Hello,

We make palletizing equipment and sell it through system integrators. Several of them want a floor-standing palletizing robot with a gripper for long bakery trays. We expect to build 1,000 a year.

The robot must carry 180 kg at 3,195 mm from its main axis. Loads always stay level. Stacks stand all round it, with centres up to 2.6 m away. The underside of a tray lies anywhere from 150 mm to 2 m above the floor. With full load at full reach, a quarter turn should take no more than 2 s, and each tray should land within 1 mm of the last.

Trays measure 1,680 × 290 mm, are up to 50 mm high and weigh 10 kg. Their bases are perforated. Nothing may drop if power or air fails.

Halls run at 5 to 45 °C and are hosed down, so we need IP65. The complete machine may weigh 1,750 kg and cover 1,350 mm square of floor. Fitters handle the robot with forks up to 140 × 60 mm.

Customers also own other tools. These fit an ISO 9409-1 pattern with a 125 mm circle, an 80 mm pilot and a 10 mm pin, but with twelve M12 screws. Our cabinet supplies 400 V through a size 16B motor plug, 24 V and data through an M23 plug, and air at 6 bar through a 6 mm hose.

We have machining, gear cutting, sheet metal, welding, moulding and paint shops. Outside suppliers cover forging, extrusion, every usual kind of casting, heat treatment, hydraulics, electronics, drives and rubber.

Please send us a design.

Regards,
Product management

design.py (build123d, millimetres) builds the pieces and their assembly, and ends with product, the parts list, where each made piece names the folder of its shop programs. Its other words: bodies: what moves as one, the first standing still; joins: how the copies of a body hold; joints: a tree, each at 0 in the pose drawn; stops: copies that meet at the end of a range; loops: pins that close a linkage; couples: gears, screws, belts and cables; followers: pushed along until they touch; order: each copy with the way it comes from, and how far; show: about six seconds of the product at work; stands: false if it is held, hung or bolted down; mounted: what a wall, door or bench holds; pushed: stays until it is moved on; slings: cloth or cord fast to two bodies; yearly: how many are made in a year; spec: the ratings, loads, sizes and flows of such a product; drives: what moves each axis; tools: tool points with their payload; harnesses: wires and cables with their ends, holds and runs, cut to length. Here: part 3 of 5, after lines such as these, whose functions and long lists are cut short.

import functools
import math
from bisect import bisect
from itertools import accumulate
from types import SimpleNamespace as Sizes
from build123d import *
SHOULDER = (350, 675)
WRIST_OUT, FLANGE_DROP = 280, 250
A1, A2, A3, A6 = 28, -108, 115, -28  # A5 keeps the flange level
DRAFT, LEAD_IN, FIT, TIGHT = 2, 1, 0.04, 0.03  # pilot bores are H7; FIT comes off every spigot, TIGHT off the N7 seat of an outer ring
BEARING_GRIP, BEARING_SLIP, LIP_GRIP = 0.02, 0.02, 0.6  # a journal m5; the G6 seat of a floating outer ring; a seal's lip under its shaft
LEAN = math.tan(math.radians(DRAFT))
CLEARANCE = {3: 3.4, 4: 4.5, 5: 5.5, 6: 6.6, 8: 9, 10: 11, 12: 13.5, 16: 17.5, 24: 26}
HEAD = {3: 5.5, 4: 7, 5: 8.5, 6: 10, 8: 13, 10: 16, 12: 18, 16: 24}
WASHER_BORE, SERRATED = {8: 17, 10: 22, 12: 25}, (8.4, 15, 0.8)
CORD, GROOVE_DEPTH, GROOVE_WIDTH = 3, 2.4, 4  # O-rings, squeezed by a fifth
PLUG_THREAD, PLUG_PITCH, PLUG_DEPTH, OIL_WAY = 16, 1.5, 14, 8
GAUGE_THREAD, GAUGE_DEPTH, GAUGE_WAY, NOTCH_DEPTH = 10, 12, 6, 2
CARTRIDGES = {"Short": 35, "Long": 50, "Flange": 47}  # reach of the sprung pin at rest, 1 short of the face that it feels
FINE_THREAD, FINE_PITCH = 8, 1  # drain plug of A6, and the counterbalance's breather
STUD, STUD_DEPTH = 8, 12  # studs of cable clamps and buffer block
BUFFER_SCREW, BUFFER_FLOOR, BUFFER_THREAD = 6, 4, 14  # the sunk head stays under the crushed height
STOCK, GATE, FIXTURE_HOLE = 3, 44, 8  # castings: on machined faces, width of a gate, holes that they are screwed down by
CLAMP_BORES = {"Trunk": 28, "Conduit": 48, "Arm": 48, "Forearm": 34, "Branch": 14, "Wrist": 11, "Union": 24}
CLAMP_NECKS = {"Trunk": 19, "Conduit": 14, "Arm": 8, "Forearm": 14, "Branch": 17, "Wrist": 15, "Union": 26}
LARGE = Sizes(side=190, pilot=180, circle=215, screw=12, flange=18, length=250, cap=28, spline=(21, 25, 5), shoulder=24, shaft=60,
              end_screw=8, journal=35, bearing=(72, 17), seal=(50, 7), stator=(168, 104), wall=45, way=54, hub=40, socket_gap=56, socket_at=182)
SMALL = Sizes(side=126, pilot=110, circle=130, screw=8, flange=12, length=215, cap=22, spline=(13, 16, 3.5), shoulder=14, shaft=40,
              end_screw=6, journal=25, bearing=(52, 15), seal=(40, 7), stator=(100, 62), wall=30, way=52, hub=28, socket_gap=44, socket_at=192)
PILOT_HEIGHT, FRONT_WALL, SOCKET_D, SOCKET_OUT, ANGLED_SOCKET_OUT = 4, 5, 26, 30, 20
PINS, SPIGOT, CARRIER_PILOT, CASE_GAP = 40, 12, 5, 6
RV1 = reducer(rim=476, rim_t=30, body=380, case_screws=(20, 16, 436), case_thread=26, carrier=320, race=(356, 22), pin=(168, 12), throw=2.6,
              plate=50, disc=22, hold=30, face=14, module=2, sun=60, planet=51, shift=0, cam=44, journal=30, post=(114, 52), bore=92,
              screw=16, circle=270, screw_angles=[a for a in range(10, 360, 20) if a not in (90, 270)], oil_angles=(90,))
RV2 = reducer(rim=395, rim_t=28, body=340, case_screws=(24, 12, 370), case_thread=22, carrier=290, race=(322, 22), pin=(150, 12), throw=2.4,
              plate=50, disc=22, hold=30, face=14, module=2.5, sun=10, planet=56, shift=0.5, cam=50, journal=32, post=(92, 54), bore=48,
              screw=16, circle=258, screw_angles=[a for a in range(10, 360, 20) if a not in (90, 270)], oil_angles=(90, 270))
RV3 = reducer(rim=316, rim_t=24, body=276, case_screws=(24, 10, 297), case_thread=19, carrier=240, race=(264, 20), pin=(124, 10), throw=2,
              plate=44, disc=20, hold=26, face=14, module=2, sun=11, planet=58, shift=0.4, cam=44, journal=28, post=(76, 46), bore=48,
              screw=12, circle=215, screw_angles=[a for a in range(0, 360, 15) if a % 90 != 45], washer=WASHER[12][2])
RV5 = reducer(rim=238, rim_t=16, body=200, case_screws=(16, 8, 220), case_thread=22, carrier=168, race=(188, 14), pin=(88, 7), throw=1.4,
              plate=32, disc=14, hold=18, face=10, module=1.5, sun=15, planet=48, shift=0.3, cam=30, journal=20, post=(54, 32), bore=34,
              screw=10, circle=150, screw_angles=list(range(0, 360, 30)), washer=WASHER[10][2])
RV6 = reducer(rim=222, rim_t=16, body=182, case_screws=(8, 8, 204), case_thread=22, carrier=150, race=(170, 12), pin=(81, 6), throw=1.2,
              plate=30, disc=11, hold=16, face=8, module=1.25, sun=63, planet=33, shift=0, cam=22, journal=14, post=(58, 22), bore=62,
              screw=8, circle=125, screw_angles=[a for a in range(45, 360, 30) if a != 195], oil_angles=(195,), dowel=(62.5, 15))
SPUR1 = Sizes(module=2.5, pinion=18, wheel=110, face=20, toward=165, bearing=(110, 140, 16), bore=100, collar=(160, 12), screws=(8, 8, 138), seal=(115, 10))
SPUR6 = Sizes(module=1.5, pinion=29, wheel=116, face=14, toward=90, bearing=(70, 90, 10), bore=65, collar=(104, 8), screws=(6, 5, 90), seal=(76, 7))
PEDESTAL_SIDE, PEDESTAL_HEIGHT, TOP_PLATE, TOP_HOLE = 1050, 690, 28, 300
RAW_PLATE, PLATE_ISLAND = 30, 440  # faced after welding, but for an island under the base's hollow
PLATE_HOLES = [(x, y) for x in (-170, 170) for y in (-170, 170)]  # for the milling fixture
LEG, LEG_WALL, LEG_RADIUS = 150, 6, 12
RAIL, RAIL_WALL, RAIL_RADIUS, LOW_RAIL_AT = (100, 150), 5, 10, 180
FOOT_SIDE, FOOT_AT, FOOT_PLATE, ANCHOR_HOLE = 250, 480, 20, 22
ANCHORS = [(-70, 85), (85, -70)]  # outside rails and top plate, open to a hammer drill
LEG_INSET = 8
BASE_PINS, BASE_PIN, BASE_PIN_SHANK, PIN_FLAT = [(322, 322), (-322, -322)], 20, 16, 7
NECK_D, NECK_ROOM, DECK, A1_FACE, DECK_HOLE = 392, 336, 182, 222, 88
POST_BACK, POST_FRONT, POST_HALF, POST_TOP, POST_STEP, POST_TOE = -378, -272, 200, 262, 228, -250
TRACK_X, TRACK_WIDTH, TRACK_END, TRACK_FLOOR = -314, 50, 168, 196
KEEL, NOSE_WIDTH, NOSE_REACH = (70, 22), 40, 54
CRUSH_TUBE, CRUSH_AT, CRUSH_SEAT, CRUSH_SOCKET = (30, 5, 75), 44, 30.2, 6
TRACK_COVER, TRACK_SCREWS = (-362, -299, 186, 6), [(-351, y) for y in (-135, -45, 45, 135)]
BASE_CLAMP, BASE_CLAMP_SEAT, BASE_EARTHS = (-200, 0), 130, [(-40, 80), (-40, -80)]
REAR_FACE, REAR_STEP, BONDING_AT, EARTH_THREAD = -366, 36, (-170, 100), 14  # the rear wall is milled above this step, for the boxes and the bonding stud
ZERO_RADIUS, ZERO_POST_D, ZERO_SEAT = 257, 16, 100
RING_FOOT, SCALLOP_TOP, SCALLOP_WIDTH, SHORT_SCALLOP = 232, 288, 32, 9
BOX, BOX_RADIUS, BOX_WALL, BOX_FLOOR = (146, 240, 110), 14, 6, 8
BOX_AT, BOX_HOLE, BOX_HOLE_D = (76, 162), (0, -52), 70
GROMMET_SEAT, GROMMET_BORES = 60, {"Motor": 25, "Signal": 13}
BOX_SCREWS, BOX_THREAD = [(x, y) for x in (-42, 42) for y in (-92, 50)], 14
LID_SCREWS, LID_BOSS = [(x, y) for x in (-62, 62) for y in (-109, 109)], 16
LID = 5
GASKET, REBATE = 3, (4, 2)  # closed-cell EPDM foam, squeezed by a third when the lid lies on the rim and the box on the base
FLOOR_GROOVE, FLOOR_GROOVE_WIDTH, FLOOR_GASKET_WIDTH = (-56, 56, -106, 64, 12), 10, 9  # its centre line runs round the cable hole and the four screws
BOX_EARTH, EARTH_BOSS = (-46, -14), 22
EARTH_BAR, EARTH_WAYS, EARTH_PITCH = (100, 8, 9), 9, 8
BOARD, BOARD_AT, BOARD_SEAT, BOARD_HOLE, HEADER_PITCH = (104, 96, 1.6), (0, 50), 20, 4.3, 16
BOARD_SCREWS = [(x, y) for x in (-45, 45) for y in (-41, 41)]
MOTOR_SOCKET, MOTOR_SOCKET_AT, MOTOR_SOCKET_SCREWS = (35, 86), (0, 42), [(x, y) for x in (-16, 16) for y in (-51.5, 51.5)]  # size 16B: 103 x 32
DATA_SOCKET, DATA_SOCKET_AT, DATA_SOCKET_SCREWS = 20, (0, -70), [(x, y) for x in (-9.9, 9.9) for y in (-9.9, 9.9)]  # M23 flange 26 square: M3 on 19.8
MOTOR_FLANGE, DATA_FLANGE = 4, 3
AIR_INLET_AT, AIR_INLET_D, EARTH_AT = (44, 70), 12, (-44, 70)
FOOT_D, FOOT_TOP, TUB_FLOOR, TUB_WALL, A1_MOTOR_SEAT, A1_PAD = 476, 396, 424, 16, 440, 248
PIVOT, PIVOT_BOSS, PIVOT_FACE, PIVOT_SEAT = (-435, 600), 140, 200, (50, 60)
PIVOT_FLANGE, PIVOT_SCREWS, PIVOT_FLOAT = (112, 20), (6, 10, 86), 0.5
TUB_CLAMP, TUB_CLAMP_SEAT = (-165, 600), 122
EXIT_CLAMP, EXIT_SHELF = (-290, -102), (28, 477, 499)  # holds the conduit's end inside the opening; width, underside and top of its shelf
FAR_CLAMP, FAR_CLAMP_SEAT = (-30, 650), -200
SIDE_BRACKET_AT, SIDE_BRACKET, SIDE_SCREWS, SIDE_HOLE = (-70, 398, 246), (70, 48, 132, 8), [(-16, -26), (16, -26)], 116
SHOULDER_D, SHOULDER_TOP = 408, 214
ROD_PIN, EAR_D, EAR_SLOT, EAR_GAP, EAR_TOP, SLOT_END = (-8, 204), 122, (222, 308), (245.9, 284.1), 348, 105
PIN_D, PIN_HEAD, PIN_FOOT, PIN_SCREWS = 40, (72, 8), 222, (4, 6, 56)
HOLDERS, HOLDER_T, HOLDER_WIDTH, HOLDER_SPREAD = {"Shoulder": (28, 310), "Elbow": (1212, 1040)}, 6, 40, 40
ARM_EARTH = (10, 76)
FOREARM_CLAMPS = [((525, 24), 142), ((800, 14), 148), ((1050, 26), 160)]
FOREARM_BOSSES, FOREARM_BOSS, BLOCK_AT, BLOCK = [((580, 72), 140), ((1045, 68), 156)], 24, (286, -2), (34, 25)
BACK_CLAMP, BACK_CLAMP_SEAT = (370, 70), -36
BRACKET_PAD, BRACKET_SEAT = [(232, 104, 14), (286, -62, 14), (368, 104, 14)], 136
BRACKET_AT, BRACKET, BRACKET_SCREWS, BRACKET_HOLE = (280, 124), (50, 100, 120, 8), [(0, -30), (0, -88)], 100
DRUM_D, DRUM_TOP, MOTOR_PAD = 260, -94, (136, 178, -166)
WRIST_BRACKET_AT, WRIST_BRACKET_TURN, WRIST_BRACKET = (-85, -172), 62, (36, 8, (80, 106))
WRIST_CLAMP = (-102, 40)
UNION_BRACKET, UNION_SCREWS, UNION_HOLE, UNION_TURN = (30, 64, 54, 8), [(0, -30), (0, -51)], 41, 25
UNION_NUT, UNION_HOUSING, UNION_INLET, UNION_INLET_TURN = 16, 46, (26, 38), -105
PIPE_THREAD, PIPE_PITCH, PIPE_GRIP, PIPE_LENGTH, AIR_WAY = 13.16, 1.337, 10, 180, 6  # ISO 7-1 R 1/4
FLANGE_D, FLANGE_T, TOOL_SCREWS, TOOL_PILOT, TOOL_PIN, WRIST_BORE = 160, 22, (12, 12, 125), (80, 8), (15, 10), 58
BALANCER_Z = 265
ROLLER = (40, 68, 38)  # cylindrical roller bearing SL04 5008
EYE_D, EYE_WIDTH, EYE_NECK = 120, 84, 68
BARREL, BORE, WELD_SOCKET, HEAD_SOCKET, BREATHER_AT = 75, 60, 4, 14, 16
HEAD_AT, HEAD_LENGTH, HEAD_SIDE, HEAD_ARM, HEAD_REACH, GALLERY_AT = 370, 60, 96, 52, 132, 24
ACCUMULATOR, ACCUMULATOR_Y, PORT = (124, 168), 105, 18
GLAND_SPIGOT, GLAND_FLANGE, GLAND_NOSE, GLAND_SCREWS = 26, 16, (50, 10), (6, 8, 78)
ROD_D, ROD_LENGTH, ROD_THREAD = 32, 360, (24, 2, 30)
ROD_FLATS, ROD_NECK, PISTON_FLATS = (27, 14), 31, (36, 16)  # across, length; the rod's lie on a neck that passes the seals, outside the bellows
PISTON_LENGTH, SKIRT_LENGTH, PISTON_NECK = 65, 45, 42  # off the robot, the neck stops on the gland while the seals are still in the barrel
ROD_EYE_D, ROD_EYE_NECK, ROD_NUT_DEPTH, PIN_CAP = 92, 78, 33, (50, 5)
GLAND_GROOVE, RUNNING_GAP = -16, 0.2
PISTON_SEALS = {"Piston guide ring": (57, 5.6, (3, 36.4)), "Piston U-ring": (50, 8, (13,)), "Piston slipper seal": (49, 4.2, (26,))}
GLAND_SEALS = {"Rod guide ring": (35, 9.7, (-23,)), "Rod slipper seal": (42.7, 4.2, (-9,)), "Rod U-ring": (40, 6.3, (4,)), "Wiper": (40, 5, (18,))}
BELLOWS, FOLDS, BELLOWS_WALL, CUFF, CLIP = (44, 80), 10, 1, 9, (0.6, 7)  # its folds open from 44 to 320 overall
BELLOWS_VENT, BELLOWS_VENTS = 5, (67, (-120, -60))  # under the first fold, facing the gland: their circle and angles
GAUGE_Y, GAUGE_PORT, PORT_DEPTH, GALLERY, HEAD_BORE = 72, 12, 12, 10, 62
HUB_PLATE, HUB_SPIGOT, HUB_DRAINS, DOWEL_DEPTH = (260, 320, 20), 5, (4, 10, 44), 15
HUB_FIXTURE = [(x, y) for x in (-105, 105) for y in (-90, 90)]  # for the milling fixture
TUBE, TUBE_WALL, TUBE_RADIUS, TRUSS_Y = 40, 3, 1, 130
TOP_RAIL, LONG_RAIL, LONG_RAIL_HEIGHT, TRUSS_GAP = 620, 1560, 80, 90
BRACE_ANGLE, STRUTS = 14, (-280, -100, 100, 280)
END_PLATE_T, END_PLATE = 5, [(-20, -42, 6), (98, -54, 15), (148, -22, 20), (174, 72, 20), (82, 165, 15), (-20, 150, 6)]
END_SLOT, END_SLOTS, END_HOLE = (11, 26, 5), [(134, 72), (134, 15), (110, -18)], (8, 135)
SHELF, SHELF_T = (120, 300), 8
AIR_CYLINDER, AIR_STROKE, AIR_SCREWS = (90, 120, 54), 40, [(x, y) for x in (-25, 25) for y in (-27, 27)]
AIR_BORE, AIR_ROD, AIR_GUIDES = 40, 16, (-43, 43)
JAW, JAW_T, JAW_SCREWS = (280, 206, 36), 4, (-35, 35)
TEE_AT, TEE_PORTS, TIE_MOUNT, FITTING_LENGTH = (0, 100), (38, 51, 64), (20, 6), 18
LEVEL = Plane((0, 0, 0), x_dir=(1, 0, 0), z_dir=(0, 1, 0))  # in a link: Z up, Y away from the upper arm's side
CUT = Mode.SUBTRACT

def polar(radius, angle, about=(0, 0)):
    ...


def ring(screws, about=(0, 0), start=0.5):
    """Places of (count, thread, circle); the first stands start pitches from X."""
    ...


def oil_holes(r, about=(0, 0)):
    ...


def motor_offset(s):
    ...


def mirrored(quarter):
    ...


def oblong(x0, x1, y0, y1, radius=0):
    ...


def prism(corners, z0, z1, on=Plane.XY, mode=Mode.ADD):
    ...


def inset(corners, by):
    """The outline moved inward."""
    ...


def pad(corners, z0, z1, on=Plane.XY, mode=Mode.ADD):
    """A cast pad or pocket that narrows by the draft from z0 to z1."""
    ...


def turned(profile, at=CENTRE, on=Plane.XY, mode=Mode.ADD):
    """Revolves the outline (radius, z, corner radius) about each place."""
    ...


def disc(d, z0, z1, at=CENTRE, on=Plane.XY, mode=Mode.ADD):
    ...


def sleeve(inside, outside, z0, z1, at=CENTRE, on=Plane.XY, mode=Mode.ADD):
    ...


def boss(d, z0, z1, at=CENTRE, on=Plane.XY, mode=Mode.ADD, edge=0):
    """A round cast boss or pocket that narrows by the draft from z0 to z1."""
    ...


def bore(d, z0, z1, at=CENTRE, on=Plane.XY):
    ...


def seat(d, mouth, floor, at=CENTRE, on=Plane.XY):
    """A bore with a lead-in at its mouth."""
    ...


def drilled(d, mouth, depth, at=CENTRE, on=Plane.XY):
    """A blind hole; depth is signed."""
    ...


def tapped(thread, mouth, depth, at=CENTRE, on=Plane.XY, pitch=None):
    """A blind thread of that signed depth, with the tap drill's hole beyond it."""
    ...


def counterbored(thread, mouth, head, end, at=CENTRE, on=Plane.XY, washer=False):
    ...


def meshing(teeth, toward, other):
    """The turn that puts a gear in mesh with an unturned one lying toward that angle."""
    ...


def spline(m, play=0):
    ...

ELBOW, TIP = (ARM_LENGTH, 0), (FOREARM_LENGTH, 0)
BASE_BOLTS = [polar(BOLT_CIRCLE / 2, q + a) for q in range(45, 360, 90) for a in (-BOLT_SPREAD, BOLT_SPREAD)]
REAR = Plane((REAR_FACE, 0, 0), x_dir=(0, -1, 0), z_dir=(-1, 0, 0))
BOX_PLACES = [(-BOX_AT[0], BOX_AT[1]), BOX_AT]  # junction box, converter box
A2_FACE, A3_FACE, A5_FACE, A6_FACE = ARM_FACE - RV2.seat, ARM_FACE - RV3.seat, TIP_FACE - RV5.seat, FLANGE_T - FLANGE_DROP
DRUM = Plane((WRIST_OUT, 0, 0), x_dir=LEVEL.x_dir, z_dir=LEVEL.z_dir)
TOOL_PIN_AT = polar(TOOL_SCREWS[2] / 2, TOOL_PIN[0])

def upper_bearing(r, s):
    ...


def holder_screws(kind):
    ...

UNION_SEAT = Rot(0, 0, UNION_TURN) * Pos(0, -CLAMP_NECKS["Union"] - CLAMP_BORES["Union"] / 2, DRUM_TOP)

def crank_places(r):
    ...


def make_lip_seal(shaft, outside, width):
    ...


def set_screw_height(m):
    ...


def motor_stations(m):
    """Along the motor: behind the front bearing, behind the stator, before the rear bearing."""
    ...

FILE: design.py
def make_motor_seal(m):
    """DIN 3760 A, flush in the pilot, with its open side toward the gear oil."""
    return Pos(0, 0, PILOT_HEIGHT - m.seal[1]) * make_lip_seal(m.journal - LIP_GRIP, *m.seal)


def make_stator(m):
    front, end, _ = motor_stations(m)
    with BuildPart() as stator:
        sleeve(m.stator[1], m.stator[0], front - 22, end + 18)
        turned(oblong(m.stator[1] / 2 + 2, m.stator[0] / 2 - 4, front - 4, end, 5))
    return stator.part


def make_rotor(m):
    front, end, rear = motor_stations(m)
    with BuildPart() as rotor:
        disc(m.journal, m.shoulder, 8 - m.length - m.cap)
        disc(m.journal + 8, front - 0.1, rear + 0.1)
        disc(m.stator[1] - 2, front - 22, end + 18)
        disc(m.stator[0] - 34, end - 12.3, end - 17.7)
        prism(spline(m, FIT), m.shoulder, m.shaft)
        bore(m.end_screw, m.shaft, m.shaft - 20)
    return rotor.part


def make_brake(m):
    _, end, rear = motor_stations(m)
    with BuildPart() as brake:
        sleeve(m.journal + 14, m.stator[0] - 16, end - 5, rear)
        bore(m.stator[0] - 30, end - 12, end - 18)
    return brake.part


def make_resolver(m):
    with BuildPart() as resolver:
        sleeve(m.journal + 1, m.bearing[0] - 8, 8 - m.length - m.cap, 2 - m.length)
    return resolver.part


def make_unit_bearing(inside, outside, width):
    with BuildPart() as bearing:
        sleeve(inside + FIT, outside, 0, width)
    return bearing.part


# ================================================================ counterbalance
def drop(radius, neck, flank):
    """An eye whose flanks are tangent to it at the angle flank."""
    cos, sin = polar(1, flank)
    narrow, wide = (radius - neck * cos) / sin, radius * (1 + cos) / sin
    return [(neck, -narrow), (neck, narrow), (-radius, wide, radius), (-radius, -wide, radius)]


CYLINDER_EYE, ROD_EYE = drop(EYE_D / 2, EYE_NECK, 76), drop(ROD_EYE_D / 2, ROD_EYE_NECK, 70)
HEAD_OUTLINE = mirrored([(HEAD_SIDE / 2, 36, 12), (HEAD_ARM / 2, 58, 12), (HEAD_ARM / 2, HEAD_REACH, 6)])
BARREL_LENGTH = HEAD_AT - EYE_NECK + WELD_SOCKET + HEAD_SOCKET
PORTS, GAUGE_PORTS = [(0, side * ACCUMULATOR_Y) for side in (1, -1)], [(side * GAUGE_Y, GALLERY_AT) for side in (1, -1)]
PIVOT_SHOULDER = PIVOT_SEAT[1] + BALANCER_Z - ROLLER[2] / 2 - PIVOT_FACE - PIVOT_FLOAT
PIVOT_LENGTH = PIVOT_SHOULDER + ROLLER[2] + 2 * PIVOT_FLOAT  # the fork locates the counterbalance sideways, and this bearing follows
PIVOT_COLLAR = PIVOT_SEAT[1] + PIVOT_FLANGE[1]
PIVOT_HEADS = PIVOT_COLLAR - PIVOT_SCREWS[1] - 1
ROD_PIN_LENGTH, ROD_PIN_SHANK = EAR_TOP - PIN_HEAD[1] - PIN_FOOT - 2, PIN_D + BEARING_GRIP
BARE_ROD = ROD_FLATS[1] + 2
# Lead-ins for the seals, from the shoulder at the piston and from that at the rod eye
ROD_SHOULDERS = [(ROD_D / 2 - 1, 0), (ROD_D / 2, 3)], [(ROD_D / 2 - 1, 0), (ROD_NECK / 2, 1.5), (ROD_NECK / 2, ROD_FLATS[1]), (ROD_D / 2, BARE_ROD)]


def make_cylinder_eye():
    with BuildPart() as eye:
        prism(CYLINDER_EYE, -EYE_WIDTH / 2, EYE_WIDTH / 2)
        seat(ROLLER[1] - TIGHT, EYE_WIDTH / 2, -ROLLER[2] / 2)
        bore(ROLLER[1] - 8, 0, -EYE_WIDTH / 2)
        bore(BARREL + 0.2, EYE_NECK, EYE_NECK - WELD_SOCKET, on=Plane.YZ)
    return eye.part


def make_cylinder_barrel():
    with BuildPart() as barrel:
        turned([(BORE / 2, 0), (BARREL / 2, 0), (BARREL / 2, BARREL_LENGTH), (HEAD_BORE / 2, BARREL_LENGTH), (BORE / 2, BARREL_LENGTH - 3)])
        bore(FINE_THREAD, 0, BARREL, [(0, BREATHER_AT)], Plane.XZ)  # a filter vents the room behind the piston, on the underside
    return barrel.part


def make_cylinder_head():
    with BuildPart() as head:
        prism(HEAD_OUTLINE, 0, HEAD_LENGTH)
        seat(HEAD_BORE, HEAD_LENGTH, 0)
        bore(BARREL + 0.2, 0, HEAD_SOCKET)
        tapped(GLAND_SCREWS[1], HEAD_LENGTH, -18, ring(GLAND_SCREWS))
        bore(GALLERY, -HEAD_REACH, HEAD_REACH, [(0, GALLERY_AT)], Plane.XZ)
        for side in (-1, 1):
            tapped(PLUG_THREAD, side * HEAD_REACH, -side * PLUG_DEPTH, [(0, GALLERY_AT)], Plane.XZ, PLUG_PITCH)
        tapped(PORT, 0, PORT_DEPTH, PORTS, pitch=PLUG_PITCH)
        drilled(OIL_WAY, 0, GALLERY_AT, PORTS)
        tapped(GAUGE_PORT, -HEAD_ARM / 2, PORT_DEPTH, GAUGE_PORTS, Plane.YZ, PLUG_PITCH)
        drilled(5, -HEAD_ARM / 2, HEAD_ARM / 2, GAUGE_PORTS, Plane.YZ)
    return head.part


def seal_grooves(seals, running):
    for root, width, starts in seals.values():
        for z in starts:
            sleeve(*sorted((root, running)), z, z + width, mode=CUT)


def make_gland():
    with BuildPart() as gland:
        spigot, top, hole = HEAD_BORE / 2 - FIT / 2, GLAND_FLANGE + GLAND_NOSE[1], ROD_D / 2 + RUNNING_GAP
        turned([(hole, -GLAND_SPIGOT), (spigot - LEAD_IN, -GLAND_SPIGOT), (spigot, LEAD_IN - GLAND_SPIGOT), (spigot, 0), (HEAD_SIDE / 2, 0),
                (HEAD_SIDE / 2, GLAND_FLANGE), (GLAND_NOSE[0] / 2, GLAND_FLANGE), (GLAND_NOSE[0] / 2, top), (hole, top)])
        sleeve(HEAD_BORE - 2 * GROOVE_DEPTH, HEAD_BORE, GLAND_GROOVE, GLAND_GROOVE + GROOVE_WIDTH, mode=CUT)
        seal_grooves(GLAND_SEALS, ROD_D)
        counterbored(GLAND_SCREWS[1], GLAND_FLANGE, GLAND_FLANGE - 6, 0, ring(GLAND_SCREWS))
    return gland.part


def make_seal(name):
    """A guide ring, or a seal whose lip is drawn into the face that it runs on."""
    root, width, _ = (PISTON_SEALS | GLAND_SEALS)[name]
    back, face = root / 2, (BORE if name in PISTON_SEALS else ROD_D) / 2
    out = math.copysign(1, face - back)
    with BuildPart() as seal:
        if "guide" in name:
            sleeve(*sorted((root, 2 * face - out * FIT)), 0.1, width - 0.1)
        else:
            turned([(back, 0.1), (face - 0.3 * out, 0.1), (face + 0.6 * out, width / 2), (face - 0.3 * out, width - 0.1), (back, width - 0.1)])
    return seal.part


def spanner_flats(across, length, shoulder):
    for side in (-1, 1):
        prism(oblong(-across, across, side * across / 2, side * across), shoulder - length, shoulder, mode=CUT)


def make_piston():
    with BuildPart() as piston:
        skirt, neck = BORE / 2 - RUNNING_GAP, PISTON_NECK / 2
        turned([(0, 0), (skirt - LEAD_IN, 0), (skirt, LEAD_IN), (skirt, SKIRT_LENGTH), (neck, SKIRT_LENGTH), (neck, PISTON_LENGTH), (0, PISTON_LENGTH)])
        tapped(ROD_THREAD[0], PISTON_LENGTH, -ROD_NUT_DEPTH, pitch=ROD_THREAD[1])  # blind, so that no oil passes along the thread
        seal_grooves(PISTON_SEALS, BORE)
        spanner_flats(*PISTON_FLATS, PISTON_LENGTH)
    return piston.part


def make_piston_rod():
    thread, _, length = ROD_THREAD
    with BuildPart() as rod:
        end = [(0, -length), (thread / 2 - 1.5, -length), (thread / 2, 1.5 - length), (thread / 2, -4), (thread / 2 - 1.5, -4), (thread / 2 - 1.5, 0)]
        turned(end + ROD_SHOULDERS[0] + [(r, ROD_LENGTH - z) for r, z in reversed(end + ROD_SHOULDERS[1])])
        spanner_flats(*ROD_FLATS, ROD_LENGTH)
    return rod.part


def make_rod_eye():
    with BuildPart() as eye:
        prism(ROD_EYE, -ROLLER[2] / 2, ROLLER[2] / 2)
        seat(ROLLER[1] - TIGHT, ROLLER[2] / 2, -ROLLER[2] / 2)
        tapped(ROD_THREAD[0], ROD_EYE_NECK, -ROD_NUT_DEPTH, on=Plane.YZ, pitch=ROD_THREAD[1])
    return eye.part


def pivot_pin_profile():
    root, flange, journal, top = (PIVOT_SEAT[0] + BEARING_GRIP) / 2, PIVOT_FLANGE[0] / 2, (PIN_D - BEARING_SLIP) / 2, PIVOT_LENGTH
    return [(0, 0), (root - LEAD_IN, 0), (root, 2 * LEAD_IN), (root, PIVOT_SEAT[1]), (flange, PIVOT_SEAT[1]), (flange, PIVOT_COLLAR), (PIN_CAP[0] / 2 + 3, PIVOT_COLLAR),
            (PIN_CAP[0] / 2, PIVOT_SHOULDER), (journal, PIVOT_SHOULDER), (journal, top - LEAD_IN), (journal - LEAD_IN, top), (0, top)]


def make_pivot_pin():
    with BuildPart() as pin:
        turned(pivot_pin_profile())
        tapped(10, PIVOT_LENGTH, -18)
        counterbored(PIVOT_SCREWS[1], PIVOT_COLLAR, PIVOT_HEADS, PIVOT_SEAT[1], ring(PIVOT_SCREWS))
    return pin.part


def make_pin_cap():
    with BuildPart() as cap:
        sleeve(CLEARANCE[10], PIN_CAP[0], 0, PIN_CAP[1])
    return cap.part


def make_rod_pin():
    with BuildPart() as pin:
        shank, head = ROD_PIN_SHANK / 2, PIN_HEAD[0] / 2
        turned([(0, -ROD_PIN_LENGTH), (shank - LEAD_IN, -ROD_PIN_LENGTH), (shank, 2 * LEAD_IN - ROD_PIN_LENGTH), (shank, 0), (head, 0), (head, PIN_HEAD[1]), (0, PIN_HEAD[1])])
        bore(CLEARANCE[PIN_SCREWS[1]], 0, PIN_HEAD[1], ring(PIN_SCREWS))
        tapped(10, PIN_HEAD[1], -18)  # for the puller
    return pin.part


def hexagon(across):
    return [polar(across / math.sqrt(3), a) for a in range(0, 360, 60)]


def make_accumulator():
    radius, length = ACCUMULATOR[0] / 2, ACCUMULATOR[1]
    with BuildPart() as vessel:
        shell = [(0, 16), (28, 16), (radius - 3, 44, 50), (radius, length / 2 + 4, 200), (radius - 3, length - 36, 50), (28, length - 8), (0, length - 8)]
        turned(shell)
        turned(oblong(radius - 6, radius + 1.5, length / 2, length / 2 + 8, 1))  # weld seam
        prism(hexagon(36), 0, 17)
        disc(30, length - 9, length + 4)
        disc(PORT, 1 - PORT_DEPTH, 0)
        turned([(0, 24), (26, 24), (radius - 9, 48, 40), (radius - 9, length - 40, 40), (26, length - 16), (0, length - 16)], mode=CUT)
        bore(OIL_WAY, -PORT_DEPTH, 25)
    return vessel.part


def make_pressure_gauge():
    with BuildPart() as gauge:
        disc(GAUGE_PORT, 1 - PORT_DEPTH, 0)
        prism(hexagon(17), 0, 26)
        turned([(0, 26), (31.5, 26, 3), (31.5, 54, 1), (28, 54), (28, 52), (0, 52)])
    return gauge.part


def make_fill_valve():
    with BuildPart() as valve:
        disc(GAUGE_PORT, 1 - PORT_DEPTH, 0)
        prism(hexagon(17), 0, 9)
        turned([(0, 9), (10, 9), (10, 34, 2), (0, 34)])
    return valve.part


def make_bursting_disc():
    with BuildPart() as fitting:
        disc(PLUG_THREAD, -12, 0)
        prism(hexagon(22), 0, 9)
        bore(OIL_WAY, -12, 2)
        bore(OIL_WAY, 2.3, 9)
    return fitting.part


def make_breather():
    with BuildPart() as breather:
        disc(FINE_THREAD, -6, 0)
        prism(hexagon(11), 0, 4)
        boss(9, 4, 8, edge=2)
    return breather.part


CUFFS = GLAND_NOSE[0] + 4 * BELLOWS_WALL, ROD_D + 4 * BELLOWS_WALL


def make_bellows(length):
    """From the gland's flange to the rod's flats, with a cuff on the gland's nose and one on the rod."""
    first, last = GLAND_NOSE[1] + 1, length - CUFF - 1
    half, shift = (last - first) / (2 * FOLDS), BELLOWS_WALL / 2
    inside, outside = [(GLAND_NOSE[0] / 2, 0), (GLAND_NOSE[0] / 2, first + shift)], [(CUFFS[0] / 2, 0), (CUFFS[0] / 2, first - shift)]
    for k in range(1, 2 * FOLDS):
        radius, z = BELLOWS[k % 2] / 2, first + k * half
        blunt, sharp = (outside, inside) if k % 2 else (inside, outside)
        blunt += [(radius, z - shift), (radius, z + shift)]
        sharp += [(radius + (-BELLOWS_WALL if k % 2 else BELLOWS_WALL), z)]
    inside += [(ROD_D / 2, last - shift), (ROD_D / 2, length)]
    outside += [(CUFFS[1] / 2, last + shift), (CUFFS[1] / 2, length)]
    with BuildPart() as bellows:
        turned(inside + outside[::-1])
        bore(BELLOWS_VENT, 0, first + half, [polar(BELLOWS_VENTS[0] / 2, angle) for angle in BELLOWS_VENTS[1]])
    return bellows.part


def make_ear_clip(cuff):
    strip, width = CLIP
    with BuildPart() as clip:
        inside = cuff - 0.6
        sleeve(inside, inside + 2 * strip, 0, width)
        prism(oblong(-3, 3, inside / 2 + 0.1, inside / 2 + 4, 1), 0, width)
    return clip.part


# ================================================================ stops, brackets, boxes
SLIDER = TRACK_WIDTH / 2 - 0.25, POST_TOP - TRACK_FLOOR - 0.4, RING_FOOT - TRACK_FLOOR


def make_trailing_stop():
    half, high, under = SLIDER
    with BuildPart() as stop:
        prism(oblong(-half, half, -KEEL[0] / 2, KEEL[0] / 2), 0, KEEL[1])
        prism([(-half, 0), (half, 0), (half, under), (NOSE_REACH, under), (NOSE_REACH, high), (-half, high)], -NOSE_WIDTH / 2, NOSE_WIDTH / 2, Plane.XZ)
        for side in (-1, 1):
            seat(CRUSH_SEAT, side * NOSE_WIDTH / 2, side * (NOSE_WIDTH / 2 - CRUSH_SOCKET), [(0, CRUSH_AT)], Plane.XZ)
    return stop.part


def make_crush_tube():
    outside, wall, length = CRUSH_TUBE
    with BuildPart() as tube:
        sleeve(outside - 2 * wall, outside, 0, length)
    return tube.part


def make_buffer(wide, deep, high):
    with BuildPart() as buffer:
        prism(square(wide, deep), 0, high)
        counterbored(BUFFER_SCREW, high, BUFFER_FLOOR, 0)
    return buffer.part


def make_track_cover():
    x0, x1, half, thick = TRACK_COVER
    with BuildPart() as cover:
        prism(oblong(x0, x1, -half, half, 8), 0, thick)
        bore(CLEARANCE[8], 0, thick, TRACK_SCREWS)
    return cover.part


ZERO_POST_HEIGHT = RING_FOOT - ZERO_SEAT - 2


def make_zero_post():
    with BuildPart() as post:
        top = ZERO_POST_HEIGHT
        turned([(0, -11), (3, -11), (STUD / 2, -10), (STUD / 2, -3), (3, -3), (3, 0), (ZERO_POST_D / 2, 0), (ZERO_POST_D / 2, top), (3, top), (0, top - 3)])
    return post.part


def angle_profile(foot, upright, thick):
    """A bent angle across X: the foot runs toward -Y, the upright along Z, with the heel at the origin."""
    return [(-foot, 0), (0, 0, 2 * thick + 1), (0, upright), (-thick, upright), (-thick, thick, thick + 1), (-foot, thick)]


def make_angle_bracket(sizes, screws, hole):
    wide, foot, upright, thick = sizes
    with BuildPart() as bracket:
        prism(angle_profile(foot, upright, thick), -wide / 2, wide / 2, Plane.YZ)
        bore(CLEARANCE[8], 0, thick, screws)
        bore(STUD, 0, thick, [(0, hole)], Plane.XZ)
    return bracket.part


def make_wrist_bracket():
    wide, thick, screws = WRIST_BRACKET
    with BuildPart() as bracket:
        prism(oblong(-wide / 2, screws[1] + 14, -wide / 2, wide / 2, 10), 0, thick)
        bore(CLEARANCE[8], 0, thick, [(x, 0) for x in screws])
        bore(STUD, 0, thick)
    return bracket.part

def holder_outline(kind):
    screws, clamp = HOLDERS[kind]
    edge = math.copysign(12, clamp - screws)
    half = [(screws - edge, HOLDER_SPREAD + 12, 8), (screws + edge, HOLDER_SPREAD + 12, 8), (screws + edge, HOLDER_WIDTH / 2, 12), (clamp + edge, HOLDER_WIDTH / 2, 8)]
    return half + [(x, -y, r) for x, y, r in reversed(half)]


def make_holder(kind):
    with BuildPart() as holder:
        prism(holder_outline(kind), 0, HOLDER_T)
        bore(CLEARANCE[8], 0, HOLDER_T, holder_screws(kind))
        bore(STUD, 0, HOLDER_T, [(HOLDERS[kind][1], 0)])
    return holder.part


BOX_OUTLINE = oblong(-BOX[0] / 2, BOX[0] / 2, -BOX[1] / 2, BOX[1] / 2, BOX_RADIUS)
BOX_MOUTH = mirrored([(BOX[0] / 2 - BOX_WALL, LID_SCREWS[-1][1] - LID_BOSS / 2, 5), (LID_SCREWS[-1][0] - LID_BOSS / 2, LID_SCREWS[-1][1] - LID_BOSS / 2, 7),
                      (LID_SCREWS[-1][0] - LID_BOSS / 2, BOX[1] / 2 - BOX_WALL, 5)])
BOX_REBATE = inset(BOX_MOUTH, -REBATE[0])
BOARD_HOLES = [(BOARD_AT[0] + x, BOARD_AT[1] + y) for x, y in BOARD_SCREWS]
MOTOR_SOCKET_HOLES = [(MOTOR_SOCKET_AT[0] + x, MOTOR_SOCKET_AT[1] + y) for x, y in MOTOR_SOCKET_SCREWS]
DATA_SOCKET_HOLES = [(DATA_SOCKET_AT[0] + x, DATA_SOCKET_AT[1] + y) for x, y in DATA_SOCKET_SCREWS]
MOTOR_WINDOW = oblong(-MOTOR_SOCKET[0] / 2, MOTOR_SOCKET[0] / 2, MOTOR_SOCKET_AT[1] - MOTOR_SOCKET[1] / 2, MOTOR_SOCKET_AT[1] + MOTOR_SOCKET[1] / 2, 2)


def box_skin(stock=0):
    with BuildPart() as skin:
        pad(inset(BOX_OUTLINE, -stock * LEAN), BOX[2] + stock, -stock)
        pad(inset(BOX_MOUTH, -stock * LEAN), BOX[2] + stock, BOX_FLOOR, mode=CUT)
        boss(10, BOX_FLOOR, BOARD_SEAT + stock, BOARD_HOLES)
        boss(EARTH_BOSS, BOX_FLOOR, BOARD_SEAT + stock, [BOX_EARTH])
    return skin.part


def floor_band(width):
    """Outer and inner edge of a band along the floor's groove."""
    return [inset(oblong(*FLOOR_GROOVE), side * width / 2) for side in (-1, 1)]


def floor_frame(width, thick):
    outer, inner = floor_band(width)
    with BuildPart() as frame:
        prism(outer, 0, thick)
        prism(inner, 0, thick, mode=CUT)
    return frame.part


def make_box():
    with BuildPart() as box:
        add(box_skin())
        prism(BOX_REBATE, BOX[2], BOX[2] - REBATE[1], mode=CUT)
        bore(GROMMET_SEAT, 0, BOX_FLOOR, [BOX_HOLE])
        bore(CLEARANCE[6], 0, BOX_FLOOR, BOX_SCREWS)
        tapped(5, BOX[2], -12, LID_SCREWS)
        tapped(4, BOARD_SEAT, -10, BOARD_HOLES)
        tapped(8, BOARD_SEAT, -STUD_DEPTH, [BOX_EARTH])
        add(floor_frame(FLOOR_GROOVE_WIDTH, REBATE[1]), mode=CUT)
    return box.part


def make_grommet(kind):
    inside, groove = GROMMET_BORES[kind] / 2, GROMMET_SEAT / 2 + 0.25
    with BuildPart() as grommet:
        turned([(inside, -3), (groove, -3), (groove + 2, 0), (groove, 0), (groove, BOX_FLOOR), (groove + 5, BOX_FLOOR), (groove + 5, BOX_FLOOR + 3, 1), (inside, BOX_FLOOR + 3)])
    return grommet.part


def make_floor_gasket():
    return floor_frame(FLOOR_GASKET_WIDTH, GASKET)


def make_lid_gasket():
    with BuildPart() as gasket:
        prism(BOX_REBATE, 0, GASKET)
        prism(BOX_MOUTH, 0, GASKET, mode=CUT)
    return gasket.part


def make_junction_lid():
    with BuildPart() as lid:
        prism(BOX_OUTLINE, 0, LID)
        prism(MOTOR_WINDOW, 0, LID, mode=CUT)  # for a size 16B bulkhead housing
        bore(CLEARANCE[5], 0, LID, LID_SCREWS)
        bore(4, 0, LID, MOTOR_SOCKET_HOLES)
        bore(AIR_INLET_D, 0, LID, [AIR_INLET_AT])
        bore(8, 0, LID, [EARTH_AT])
    return lid.part


def make_converter_lid():
    with BuildPart() as lid:
        prism(BOX_OUTLINE, 0, LID)
        bore(CLEARANCE[5], 0, LID, LID_SCREWS)
        bore(DATA_SOCKET, 0, LID, [DATA_SOCKET_AT])  # for an M23 flange socket
        bore(3, 0, LID, DATA_SOCKET_HOLES)
    return lid.part


def make_converter_board():
    with BuildPart() as board:
        prism(oblong(-BOARD[0] / 2, BOARD[0] / 2, -BOARD[1] / 2, BOARD[1] / 2), 0, BOARD[2])
        bore(BOARD_HOLE, 0, BOARD[2], BOARD_SCREWS)
    return board.part


EARTH_BAR_AT, EARTH_BAR_SCREWS = (0, BOARD_HOLES[1][1]), [(x, 0) for x, _ in BOARD_HOLES[1::2]]  # on two of the junction box's board seats


def make_earth_bar():
    long, wide, high = EARTH_BAR
    ways = [(k - (EARTH_WAYS - 1) / 2) * EARTH_PITCH for k in range(EARTH_WAYS)]
    with BuildPart() as bar:
        prism(square(long, wide), 0, high)
        disc(6, high, high + 4, [(x, 0) for x in ways])
        bore(5, -wide, wide, [(x, high / 2) for x in ways], Plane.XZ)
        bore(CLEARANCE[4], 0, high, EARTH_BAR_SCREWS)
    return bar.part


def make_motor_socket():
    wide, long = MOTOR_SOCKET
    with BuildPart() as socket:
        prism(oblong(-21.5, 21.5, -58, 58, 4), 0, MOTOR_FLANGE)
        prism(oblong(-21, 21, -46, 46, 5), MOTOR_FLANGE, 29)
        prism(oblong(1 - wide / 2, wide / 2 - 1, 1 - long / 2, long / 2 - 1, 2), -14, 0)
        prism(oblong(-17, 17, -41, 41, 2), 29, 14, mode=CUT)
        disc(8, -27, 27, [(-24, 9), (24, 9)], Plane.YZ)
        bore(CLEARANCE[4], 0, MOTOR_FLANGE, MOTOR_SOCKET_SCREWS)
    return socket.part


def make_data_socket():
    with BuildPart() as socket:
        prism(oblong(-13, 13, -13, 13, 3), 0, DATA_FLANGE)
        disc(DATA_SOCKET - 0.4, -12, 0)
        disc(SOCKET_D - 4, 0, 26)
        bore(SOCKET_D - 7, 26, 12)
        bore(3.2, 0, DATA_FLANGE, DATA_SOCKET_SCREWS)
    return socket.part


def make_air_inlet():
    with BuildPart() as inlet:
        disc(AIR_INLET_D, -18, 16)
        prism(hexagon(17), 0, 6)
        bore(4, -18, 16)
    return inlet.part


# ================================================================ pedestal and gripper
LEG_AT = PEDESTAL_SIDE / 2 - LEG_INSET - LEG / 2
LEG_LENGTH, RAIL_LENGTH = PEDESTAL_HEIGHT - TOP_PLATE - FOOT_PLATE, 2 * LEG_AT - LEG
BRACE_RUN = TRUSS_GAP / math.tan(math.radians(BRACE_ANGLE))
TUBES = {"Pedestal leg": (LEG, LEG, LEG_WALL, LEG_RADIUS, LEG_LENGTH), "Pedestal rail": (*RAIL, RAIL_WALL, RAIL_RADIUS, RAIL_LENGTH),
         "Top rail": (TUBE, TUBE, TUBE_WALL, TUBE_RADIUS, TOP_RAIL), "Long rail": (TUBE, LONG_RAIL_HEIGHT, TUBE_WALL, TUBE_RADIUS, LONG_RAIL),
         "Strut": (TUBE, TUBE, TUBE_WALL, TUBE_RADIUS, TRUSS_GAP), "Cross rail": (TUBE, TUBE, TUBE_WALL, TUBE_RADIUS, 2 * TRUSS_Y + TUBE)}


def square(wide, high, radius=0):
    return oblong(-wide / 2, wide / 2, -high / 2, high / 2, radius)


def make_tube(wide, high, wall, radius, length):
    with BuildPart() as tube:
        prism(square(wide, high, radius), -length / 2, length / 2, Plane.YZ)
        prism(square(wide - 2 * wall, high - 2 * wall, max(radius - wall, 0)), -length / 2, length / 2, Plane.YZ, CUT)
    return tube.part


def make_brace():
    length, skew = BRACE_RUN / math.cos(math.radians(BRACE_ANGLE)), TUBE * math.tan(math.radians(BRACE_ANGLE))
    with BuildPart() as brace:
        add(make_tube(TUBE, TUBE, TUBE_WALL, TUBE_RADIUS, length + TUBE))
        prism([(skew - length / 2, -TUBE), (length / 2 + skew, -TUBE), (length / 2 - skew, TUBE), (-length / 2 - skew, TUBE)], -TUBE, TUBE, Plane.XZ, Mode.INTERSECT)
    return brace.part


def make_pedestal_plate():
    with BuildPart() as plate:
        prism(square(PEDESTAL_SIDE, PEDESTAL_SIDE, 10), 0, TOP_PLATE)
        prism(square(PLATE_ISLAND, PLATE_ISLAND), TOP_PLATE, RAW_PLATE)
        bore(TOP_HOLE, 0, RAW_PLATE)
        bore(FIXTURE_HOLE, 0, RAW_PLATE, PLATE_HOLES)
        bore(24, 0, TOP_PLATE, BASE_BOLTS)
        bore(BASE_PIN_SHANK, 0, TOP_PLATE, BASE_PINS)
    return plate.part


def make_pedestal_foot():
    with BuildPart() as foot:
        prism(square(FOOT_SIDE, FOOT_SIDE, 10), 0, FOOT_PLATE)
        bore(ANCHOR_HOLE, 0, FOOT_PLATE, ANCHORS)
    return foot.part


def locating_pin_profile():
    tight, free = BASE_PIN_SHANK / 2 + 0.015, BASE_PIN / 2 - FIT / 2
    return [(0, -22), (tight - LEAD_IN, -22), (tight, -20), (tight, 0), (free, 0), (free, 26), (free - 2, 30), (0, 30)]


def make_locating_pin(flats=False):
    with BuildPart() as pin:
        turned(locating_pin_profile())
        if flats:
            for side in (-1, 1):
                prism(oblong(side * PIN_FLAT, side * 12, -12, 12), 2, 30, mode=CUT)
    return pin.part


def make_hub_plate():
    wide, long, thick = HUB_PLATE
    with BuildPart() as plate:
        prism(square(wide, long), -thick, 0)
        spigot = (TOOL_PILOT[0] - FIT) / 2
        turned([(0, 0), (spigot, 0), (spigot, HUB_SPIGOT - LEAD_IN), (spigot - LEAD_IN, HUB_SPIGOT), (0, HUB_SPIGOT)])
        bore(PIPE_THREAD, -thick, HUB_SPIGOT)
        bore(HUB_DRAINS[1], -thick, HUB_SPIGOT, ring(HUB_DRAINS))  # drain the wrist's bore
        bore(FIXTURE_HOLE, -thick, 0, HUB_FIXTURE)
        bore(CLEARANCE[TOOL_SCREWS[1]], -thick, 0, ring(TOOL_SCREWS, start=0) + oil_holes(RV6))  # the last lets the drain plug out, once the two screws beside it are
        drilled(TOOL_PIN[1], 0, -DOWEL_DEPTH, [TOOL_PIN_AT])
    return plate.part


def end_slots():
    return [[(u + x, v + y, radius) for x, y, radius in square(*END_SLOT)] for u, v in END_SLOTS]


def make_end_plate():
    with BuildPart() as plate:
        prism(END_PLATE, 0, END_PLATE_T)
        for slot in end_slots():
            prism(slot, 0, END_PLATE_T, mode=CUT)
        bore(END_SLOT[0], 0, END_PLATE_T, [END_HOLE])
    return plate.part


def make_shelf():
    with BuildPart() as shelf:
        prism(square(*SHELF), 0, SHELF_T)
        bore(6, 0, SHELF_T, AIR_SCREWS)
        bore(STUD, 0, SHELF_T, [TEE_AT])
    return shelf.part


def make_jaw():
    wide, high, lip = JAW
    with BuildPart() as jaw:
        prism(angle_profile(lip, high, JAW_T), -wide / 2, wide / 2, Plane.YZ)
        bore(CLEARANCE[8], 0, JAW_T, [(x, high - AIR_CYLINDER[2] / 2) for x in JAW_SCREWS], Plane.XZ)
    return jaw.part


def make_air_cylinder():
    long, wide, high = AIR_CYLINDER
    with BuildPart() as body:
        prism(square(long, wide, 3), 0, high)
        bore(AIR_ROD + 0.1, -long / 2, long / 2, [(y, high / 2) for y in AIR_GUIDES], Plane.YZ)
        bore(AIR_BORE, -30, AIR_STROKE - 20, [(0, high / 2)], Plane.YZ)
        bore(AIR_ROD + 0.1, 0, long / 2, [(0, high / 2)], Plane.YZ)
        disc(12, -long / 2, -long / 2 - 14, [(0, high - 6)], Plane.YZ)
        bore(CLEARANCE[6], 0, high, AIR_SCREWS)
    return body.part


def make_air_slide():
    long, wide, high = AIR_CYLINDER
    with BuildPart() as slide:
        prism(oblong(long / 2 + 2, long / 2 + 16, -wide / 2, wide / 2), 3, high - 3)
        disc(AIR_ROD, -long / 2, long / 2 + 2, [(y, high / 2) for y in AIR_GUIDES], Plane.YZ)
        disc(AIR_ROD, -30, long / 2 + 2, [(0, high / 2)], Plane.YZ)
        disc(AIR_BORE - 0.1, -30, -20, [(0, high / 2)], Plane.YZ)
        bore(8, long / 2 + 16, long / 2 + 3, [(y, high / 2) for y in JAW_SCREWS], Plane.YZ)
    return slide.part


def make_air_pipe():
    with BuildPart() as pipe:
        sleeve(9, PIPE_THREAD, 0, PIPE_LENGTH)
    return pipe.part


def make_union_rotor():
    with BuildPart() as rotor:
        prism(hexagon(19), 0, UNION_NUT)
        disc(12, UNION_NUT, UNION_NUT + 30)
        disc(18, UNION_NUT + 8, UNION_NUT + 18)
        bore(PIPE_THREAD, 0, PIPE_GRIP + 2)
        bore(AIR_WAY, 0, UNION_NUT + 30)
    return rotor.part


def make_union_housing():
    reach, height = UNION_INLET
    with BuildPart() as housing:
        disc(CLAMP_BORES["Union"], 1, UNION_HOUSING)
        disc(12, 0, reach, [(0, height)], Plane.YZ)
        bore(12.1, 1, height + 3)
        bore(18.1, 7.95, 18.05)
        bore(4, 0, reach, [(0, height)], Plane.YZ)
    return housing.part


def make_air_outlet():
    with BuildPart() as fitting:
        disc(PIPE_THREAD, -PIPE_GRIP, FITTING_LENGTH)
        prism(hexagon(17), 0, 6)
        bore(4, -PIPE_GRIP, FITTING_LENGTH)
    return fitting.part


def make_air_tee():
    with BuildPart() as tee:
        disc(STUD, -8, 0)
        prism(square(16, 16, 3), 0, TEE_PORTS[-1] + 7)
        disc(10, -20, 0, [(0, z) for z in TEE_PORTS], Plane.YZ)
    return tee.part


# ================================================================ standard parts
@functools.cache
def make_screw(thread, length):
    with BuildPart() as screw:
        head = HEAD[thread] / 2
        turned([(0, -length), (thread / 2 - 0.6, -length), (thread / 2, 0.6 - length), (thread / 2, 0), (head, 0), (head, thread), (0, thread)])
        prism(hexagon(0.8 * thread), thread, 0.45 * thread, mode=CUT)
    return screw.part


def make_hex_bolt(thread, length, across, high):
    with BuildPart() as bolt:
        disc(thread, -length, 0)
        prism(hexagon(across), 0, high)
    return bolt.part


def make_stud(thread, length):
    with BuildPart() as rod:
        disc(thread, -length, 0)
    return rod.part


def make_nut(thread, across, high):
    with BuildPart() as nut:
        prism(hexagon(across), 0, high)
        bore(thread, 0, high)
    return nut.part


def make_washer(inside, outside, thick):
    with BuildPart() as washer:
        sleeve(inside, outside, 0, thick)
    return washer.part


def make_dowel(d, length):
    with BuildPart() as dowel:
        disc(d, 0, length)
        chamfer(dowel.edges().filter_by(GeomType.CIRCLE), 1)
    return dowel.part


def make_set_screw(thread, length):
    with BuildPart() as screw:
        turned([(0, -length), (thread / 2 - 0.6, -length), (thread / 2, 0.6 - length), (thread / 2, 0), (0, 0)])
        prism(hexagon(thread / 2), 0, -3, mode=CUT)
    return screw.part


def make_o_ring(inside):
    with BuildPart() as o_ring:
        Torus((inside + CORD) / 2, CORD / 2)
    return o_ring.part


def make_oil_plug():
    with BuildPart() as plug:
        disc(PLUG_THREAD, -12, 0)
        disc(21, 0, 3)
        prism(hexagon(8), 3, -4, mode=CUT)
    return plug.part


def make_drain_plug():
    with BuildPart() as plug:
        disc(FINE_THREAD, -8, 0)
        disc(12, 0, 3)
        prism(hexagon(4), 3, -2, mode=CUT)
    return plug.part


def make_cartridge(kind):
    reach = CARTRIDGES[kind]
    with BuildPart() as cartridge:
        turned([(0, -reach), (0.5, -reach), (2, 3 - reach), (2, 0), (0, 0)])
        disc(GAUGE_THREAD, -10, 0)
        prism(hexagon(13), 0, 5)
        disc(13, 5, 16)
    return cartridge.part


def make_buffer_block():
    with BuildPart() as block:
        disc(STUD, -10, 0)
        prism(square(BLOCK[0], BLOCK[0], 3), 0, BLOCK[1])
    return block.part


def make_end_cap(d):
    with BuildPart() as cap:
        turned([(0, 0), (d / 2, 0), (d / 2, -8), (d / 2 - 2, -8), (d / 2 - 2, -2), (0, -2)])
    return cap.part


def make_tie_mount():
    side, high = TIE_MOUNT
    with BuildPart() as mount:
        prism(square(side, side, 2), 0, 2)
        prism(square(12, 6), 2, high)
        prism(square(6, 6), 2, high - 2, mode=CUT)
    return mount.part


def clamp_stud(kind):
    return HOLDER_T if kind == "Arm" else 10


def make_clamp(kind):
    """A cable clamp on a stud; the cable runs along X."""
    inside = CLAMP_BORES[kind]
    middle = CLAMP_NECKS[kind] + inside / 2
    with BuildPart() as clamp:
        prism(hexagon(14), 0, CLAMP_NECKS[kind])
        disc(inside + 6, -10, 10, [(0, middle)], Plane.YZ)
        prism(square(14, inside + 24, 3), middle - 3, middle + 3)
        disc(7, middle, middle + 6, [(0, side * (inside / 2 + 7.5)) for side in (-1, 1)])
        bore(inside, -10, 10, [(0, middle)], Plane.YZ)
        disc(STUD, -clamp_stud(kind), 0)
    return clamp.part


# ================================================================ where everything stands
FLIP, ALONG_X = Rot(180, 0, 0), Rot(0, 90, 0)
BASE = Pos(0, 0, PEDESTAL_HEIGHT) * Rot(0, 0, -A1)
TABLE = Pos(0, 0, PEDESTAL_HEIGHT) * Plane.XZ.location
UPPER = TABLE * Pos(*SHOULDER) * Rot(0, 0, -A2)
FORE = UPPER * Pos(*ELBOW) * Rot(0, 0, -A3)
WRIST = FORE * Pos(*TIP) * Rot(0, 0, A2 + A3)
DECK_UP, DRUM_UP = TABLE * LEVEL.location, WRIST * DRUM.location
TOOL = DRUM_UP * Pos(0, 0, -FLANGE_DROP)
GRIPPER = TOOL * Rot(0, 0, A6)

PIVOT_AT, ROD_PIN_AT = (TABLE * Pos(*PIVOT, BALANCER_Z)).position, (UPPER * Pos(*ROD_PIN, BALANCER_Z)).position
PULL = ROD_PIN_AT - PIVOT_AT
BALANCER = TABLE * Pos(*PIVOT, BALANCER_Z) * Rot(0, 0, math.degrees(math.atan2(PULL.Z, PULL.X)))
CYLINDER_HEAD = BALANCER * Pos(HEAD_AT, 0) * ALONG_X
GLAND = CYLINDER_HEAD * Pos(0, 0, HEAD_LENGTH)
PISTON_AT = PULL.length - ROD_EYE_NECK - ROD_LENGTH
ROD = BALANCER * Pos(PISTON_AT, 0) * ALONG_X
PISTON, BOOT = ROD * Pos(0, 0, -PISTON_LENGTH), GLAND * Pos(0, 0, GLAND_FLANGE)
BOOT_LENGTH = PISTON_AT + ROD_LENGTH - BARE_ROD - HEAD_AT - HEAD_LENGTH - GLAND_FLANGE
STOP = BASE * Pos(TRACK_X, 0, TRACK_FLOOR)

BOXES = [BASE * REAR.location * Pos(*at) for at in BOX_PLACES]
LIDS = [box * Pos(0, 0, BOX[2]) for box in BOXES]
EARTHS = {"frame": BASE * Pos(*BASE_EARTHS[0], DECK) * FLIP, "arm earth": UPPER * Pos(*ARM_EARTH, SHOULDER_TOP), "frame 2": BASE * Pos(*BASE_EARTHS[1], DECK) * FLIP,
          "box earth": BOXES[1] * Pos(*BOX_EARTH, BOARD_SEAT)}
LID_EARTH, BONDING, BAR = LIDS[0] * Pos(*EARTH_AT) * FLIP, BASE * REAR.location * Pos(*BONDING_AT), BOXES[0] * Pos(*EARTH_BAR_AT, BOARD_SEAT)
EARTH_NUTS = [BONDING, BONDING * Pos(0, 0, SERRATED[2] + 6.8), LIDS[0] * Pos(*EARTH_AT, LID)]
QUARTERS = [BASE * Rot(0, 0, a) for a in range(0, 360, 90)]
FEET = [quarter * Pos(FOOT_AT, FOOT_AT, -PEDESTAL_HEIGHT) for quarter in QUARTERS]
RAIL_TOP = -HUB_PLATE[2] - TUBE - TRUSS_GAP
BRACE_HEIGHT = RAIL_TOP + (TRUSS_GAP + TUBE / math.cos(math.radians(BRACE_ANGLE))) / 2
ENDS = [GRIPPER * Rot(0, 0, a) for a in (180, 0)]
SHELVES = [end * Pos(LONG_RAIL / 2, 0, RAIL_TOP + SHELF_T) for end in ENDS]
JAWS = [shelf * Pos(AIR_CYLINDER[0] / 2 + 16 + JAW_T, 0, AIR_CYLINDER[2] - JAW[1]) * Rot(0, 0, -90) for shelf in SHELVES]
SIDE_MOUNT, ELBOW_MOUNT = TABLE * Pos(*SIDE_BRACKET_AT), FORE * Pos(*BRACKET_AT, BRACKET_SEAT)
WRIST_MOUNT = DRUM_UP * Pos(*WRIST_BRACKET_AT, DRUM_TOP) * Rot(0, 0, WRIST_BRACKET_TURN)
CLAMPS = {
    "Trunk": [BASE * Pos(*BASE_CLAMP, BASE_CLAMP_SEAT) * FLIP, TABLE * Pos(*TUB_CLAMP, TUB_CLAMP_SEAT) * Rot(0, 0, 200) * FLIP],
    "Conduit": [SIDE_MOUNT * Pos(0, 0, SIDE_HOLE) * LEVEL.location, ELBOW_MOUNT * Pos(0, 0, BRACKET_HOLE) * LEVEL.location * Rot(0, 0, 70),
                DECK_UP * Pos(*EXIT_CLAMP, EXIT_SHELF[2]) * Rot(0, 0, -130)],
    "Arm": [UPPER * Pos(x, 0, SHOULDER_TOP + HOLDER_T) for _, x in HOLDERS.values()],
    "Forearm": [*(FORE * Pos(*at, top) * Rot(0, 0, turn) for (at, top), turn in zip(FOREARM_CLAMPS, (-14, 0, -4))), WRIST_MOUNT * Pos(0, 0, WRIST_BRACKET[1]) * Rot(0, 0, -22)],
    "Branch": [TABLE * Pos(*FAR_CLAMP, FAR_CLAMP_SEAT), FORE * Pos(*BACK_CLAMP, BACK_CLAMP_SEAT) * Rot(0, 0, -110) * FLIP],
    "Wrist": [DRUM_UP * Pos(*WRIST_CLAMP, DRUM_TOP) * Rot(0, 0, 135)],
}
TIES = [GRIPPER * Pos(x, TUBE / 2 - TRUSS_Y, RAIL_TOP + z) * LEVEL.location for x, z in ((-LONG_RAIL / 3, -15), (STRUTS[0], 45), (STRUTS[-1], 45), (-LONG_RAIL / 6, -15))]
UNION_MOUNT, PIPE, AIR_OUTLET = DRUM_UP * UNION_SEAT, GRIPPER * Pos(0, 0, HUB_SPIGOT - PIPE_GRIP), GRIPPER * Pos(0, 0, -HUB_PLATE[2]) * FLIP
UNION_CLAMP, UNION_ROTOR = UNION_MOUNT * Pos(0, 0, UNION_HOLE) * LEVEL.location * Rot(0, 0, 90), PIPE * Pos(0, 0, PIPE_LENGTH - PIPE_GRIP)
UNION = UNION_ROTOR * Pos(0, 0, UNION_NUT) * Rot(0, 0, UNION_INLET_TURN - A6)


def drive(r, m, at, angle, case, carrier, spur=None, seat_height=0, turn=0):
    """One axis. The carrier stands at at, and the case is turned against it by angle; cranks, discs and input stand as that angle leaves them."""
    d = Sizes(r=r, m=m, at=at, shell=at * Rot(0, 0, angle), case=case, carrier=carrier, spur=spur, host=case if spur else carrier)
    crank, sun = PINS * angle, -r.ratio * angle
    d.sun = at * Rot(0, 0, sun % 360)
    if spur:
        place, wheel = d.shell * Pos(*motor_offset(spur), seat_height), sun - angle
        pinion = meshing(spur.pinion, spur.toward + 180, spur.wheel) - wheel * spur.wheel / spur.pinion
        d.motor, d.rotor = place * Rot(0, 180, 0), place * Rot(0, 0, pinion % 360) * FLIP
        d.centre_bearings = [at * Pos(0, 0, z) for z in (r.gears - 1 - spur.bearing[2], upper_bearing(r, spur))]
    else:
        d.motor, d.rotor = at * Pos(0, 0, -m.wall) * Rot(0, 0, turn), d.sun * Pos(0, 0, -m.wall)
        d.set_screw = d.sun * Pos(spline(m, FIT)[1][0] + 8, 0, set_screw_height(m)) * ALONG_X
    d.bearings = [at * Pos(0, 0, r.plate), at * Pos(0, 0, r.back) * FLIP]
    d.discs = [at * Pos(*polar(r.throw, crank), r.discs[0]), at * Pos(*polar(-r.throw, crank), r.discs[1] + r.disc) * Rot(0, 180, 0)]
    d.cranks = [at * Pos(*place) * Rot(0, 0, crank % 360) for place in crank_places(r)]
    d.seal, d.case_ring, d.carrier_ring = (at * Pos(0, 0, z) for z in (CASE_GAP + 1, r.seat + 4 + GROOVE_WIDTH / 2, GROOVE_DEPTH / 2))
    return d


D1 = drive(RV1, LARGE, BASE * Pos(0, 0, A1_FACE), A1, "turntable", "base", SPUR1, A1_MOTOR_SEAT - A1_FACE)
D2 = drive(RV2, LARGE, TABLE * Pos(*SHOULDER, A2_FACE), -A2, "upper arm", "turntable", turn=180)
D3 = drive(RV3, LARGE, FORE * Pos(0, 0, A3_FACE), A3, "upper arm", "forearm")
D5 = drive(RV5, SMALL, WRIST * Pos(0, 0, A5_FACE), -A2 - A3, "forearm", "wrist")
D6 = drive(RV6, SMALL, GRIPPER * Pos(0, 0, FLANGE_T), -A6, "wrist", "flange", SPUR6, DRUM_TOP - A6_FACE)
DRIVES = {"A1": D1, "A2": D2, "A3": D3, "A5": D5, "A6": D6}
MAIN, HAND = (D1, D2, D3), (D5, D6)
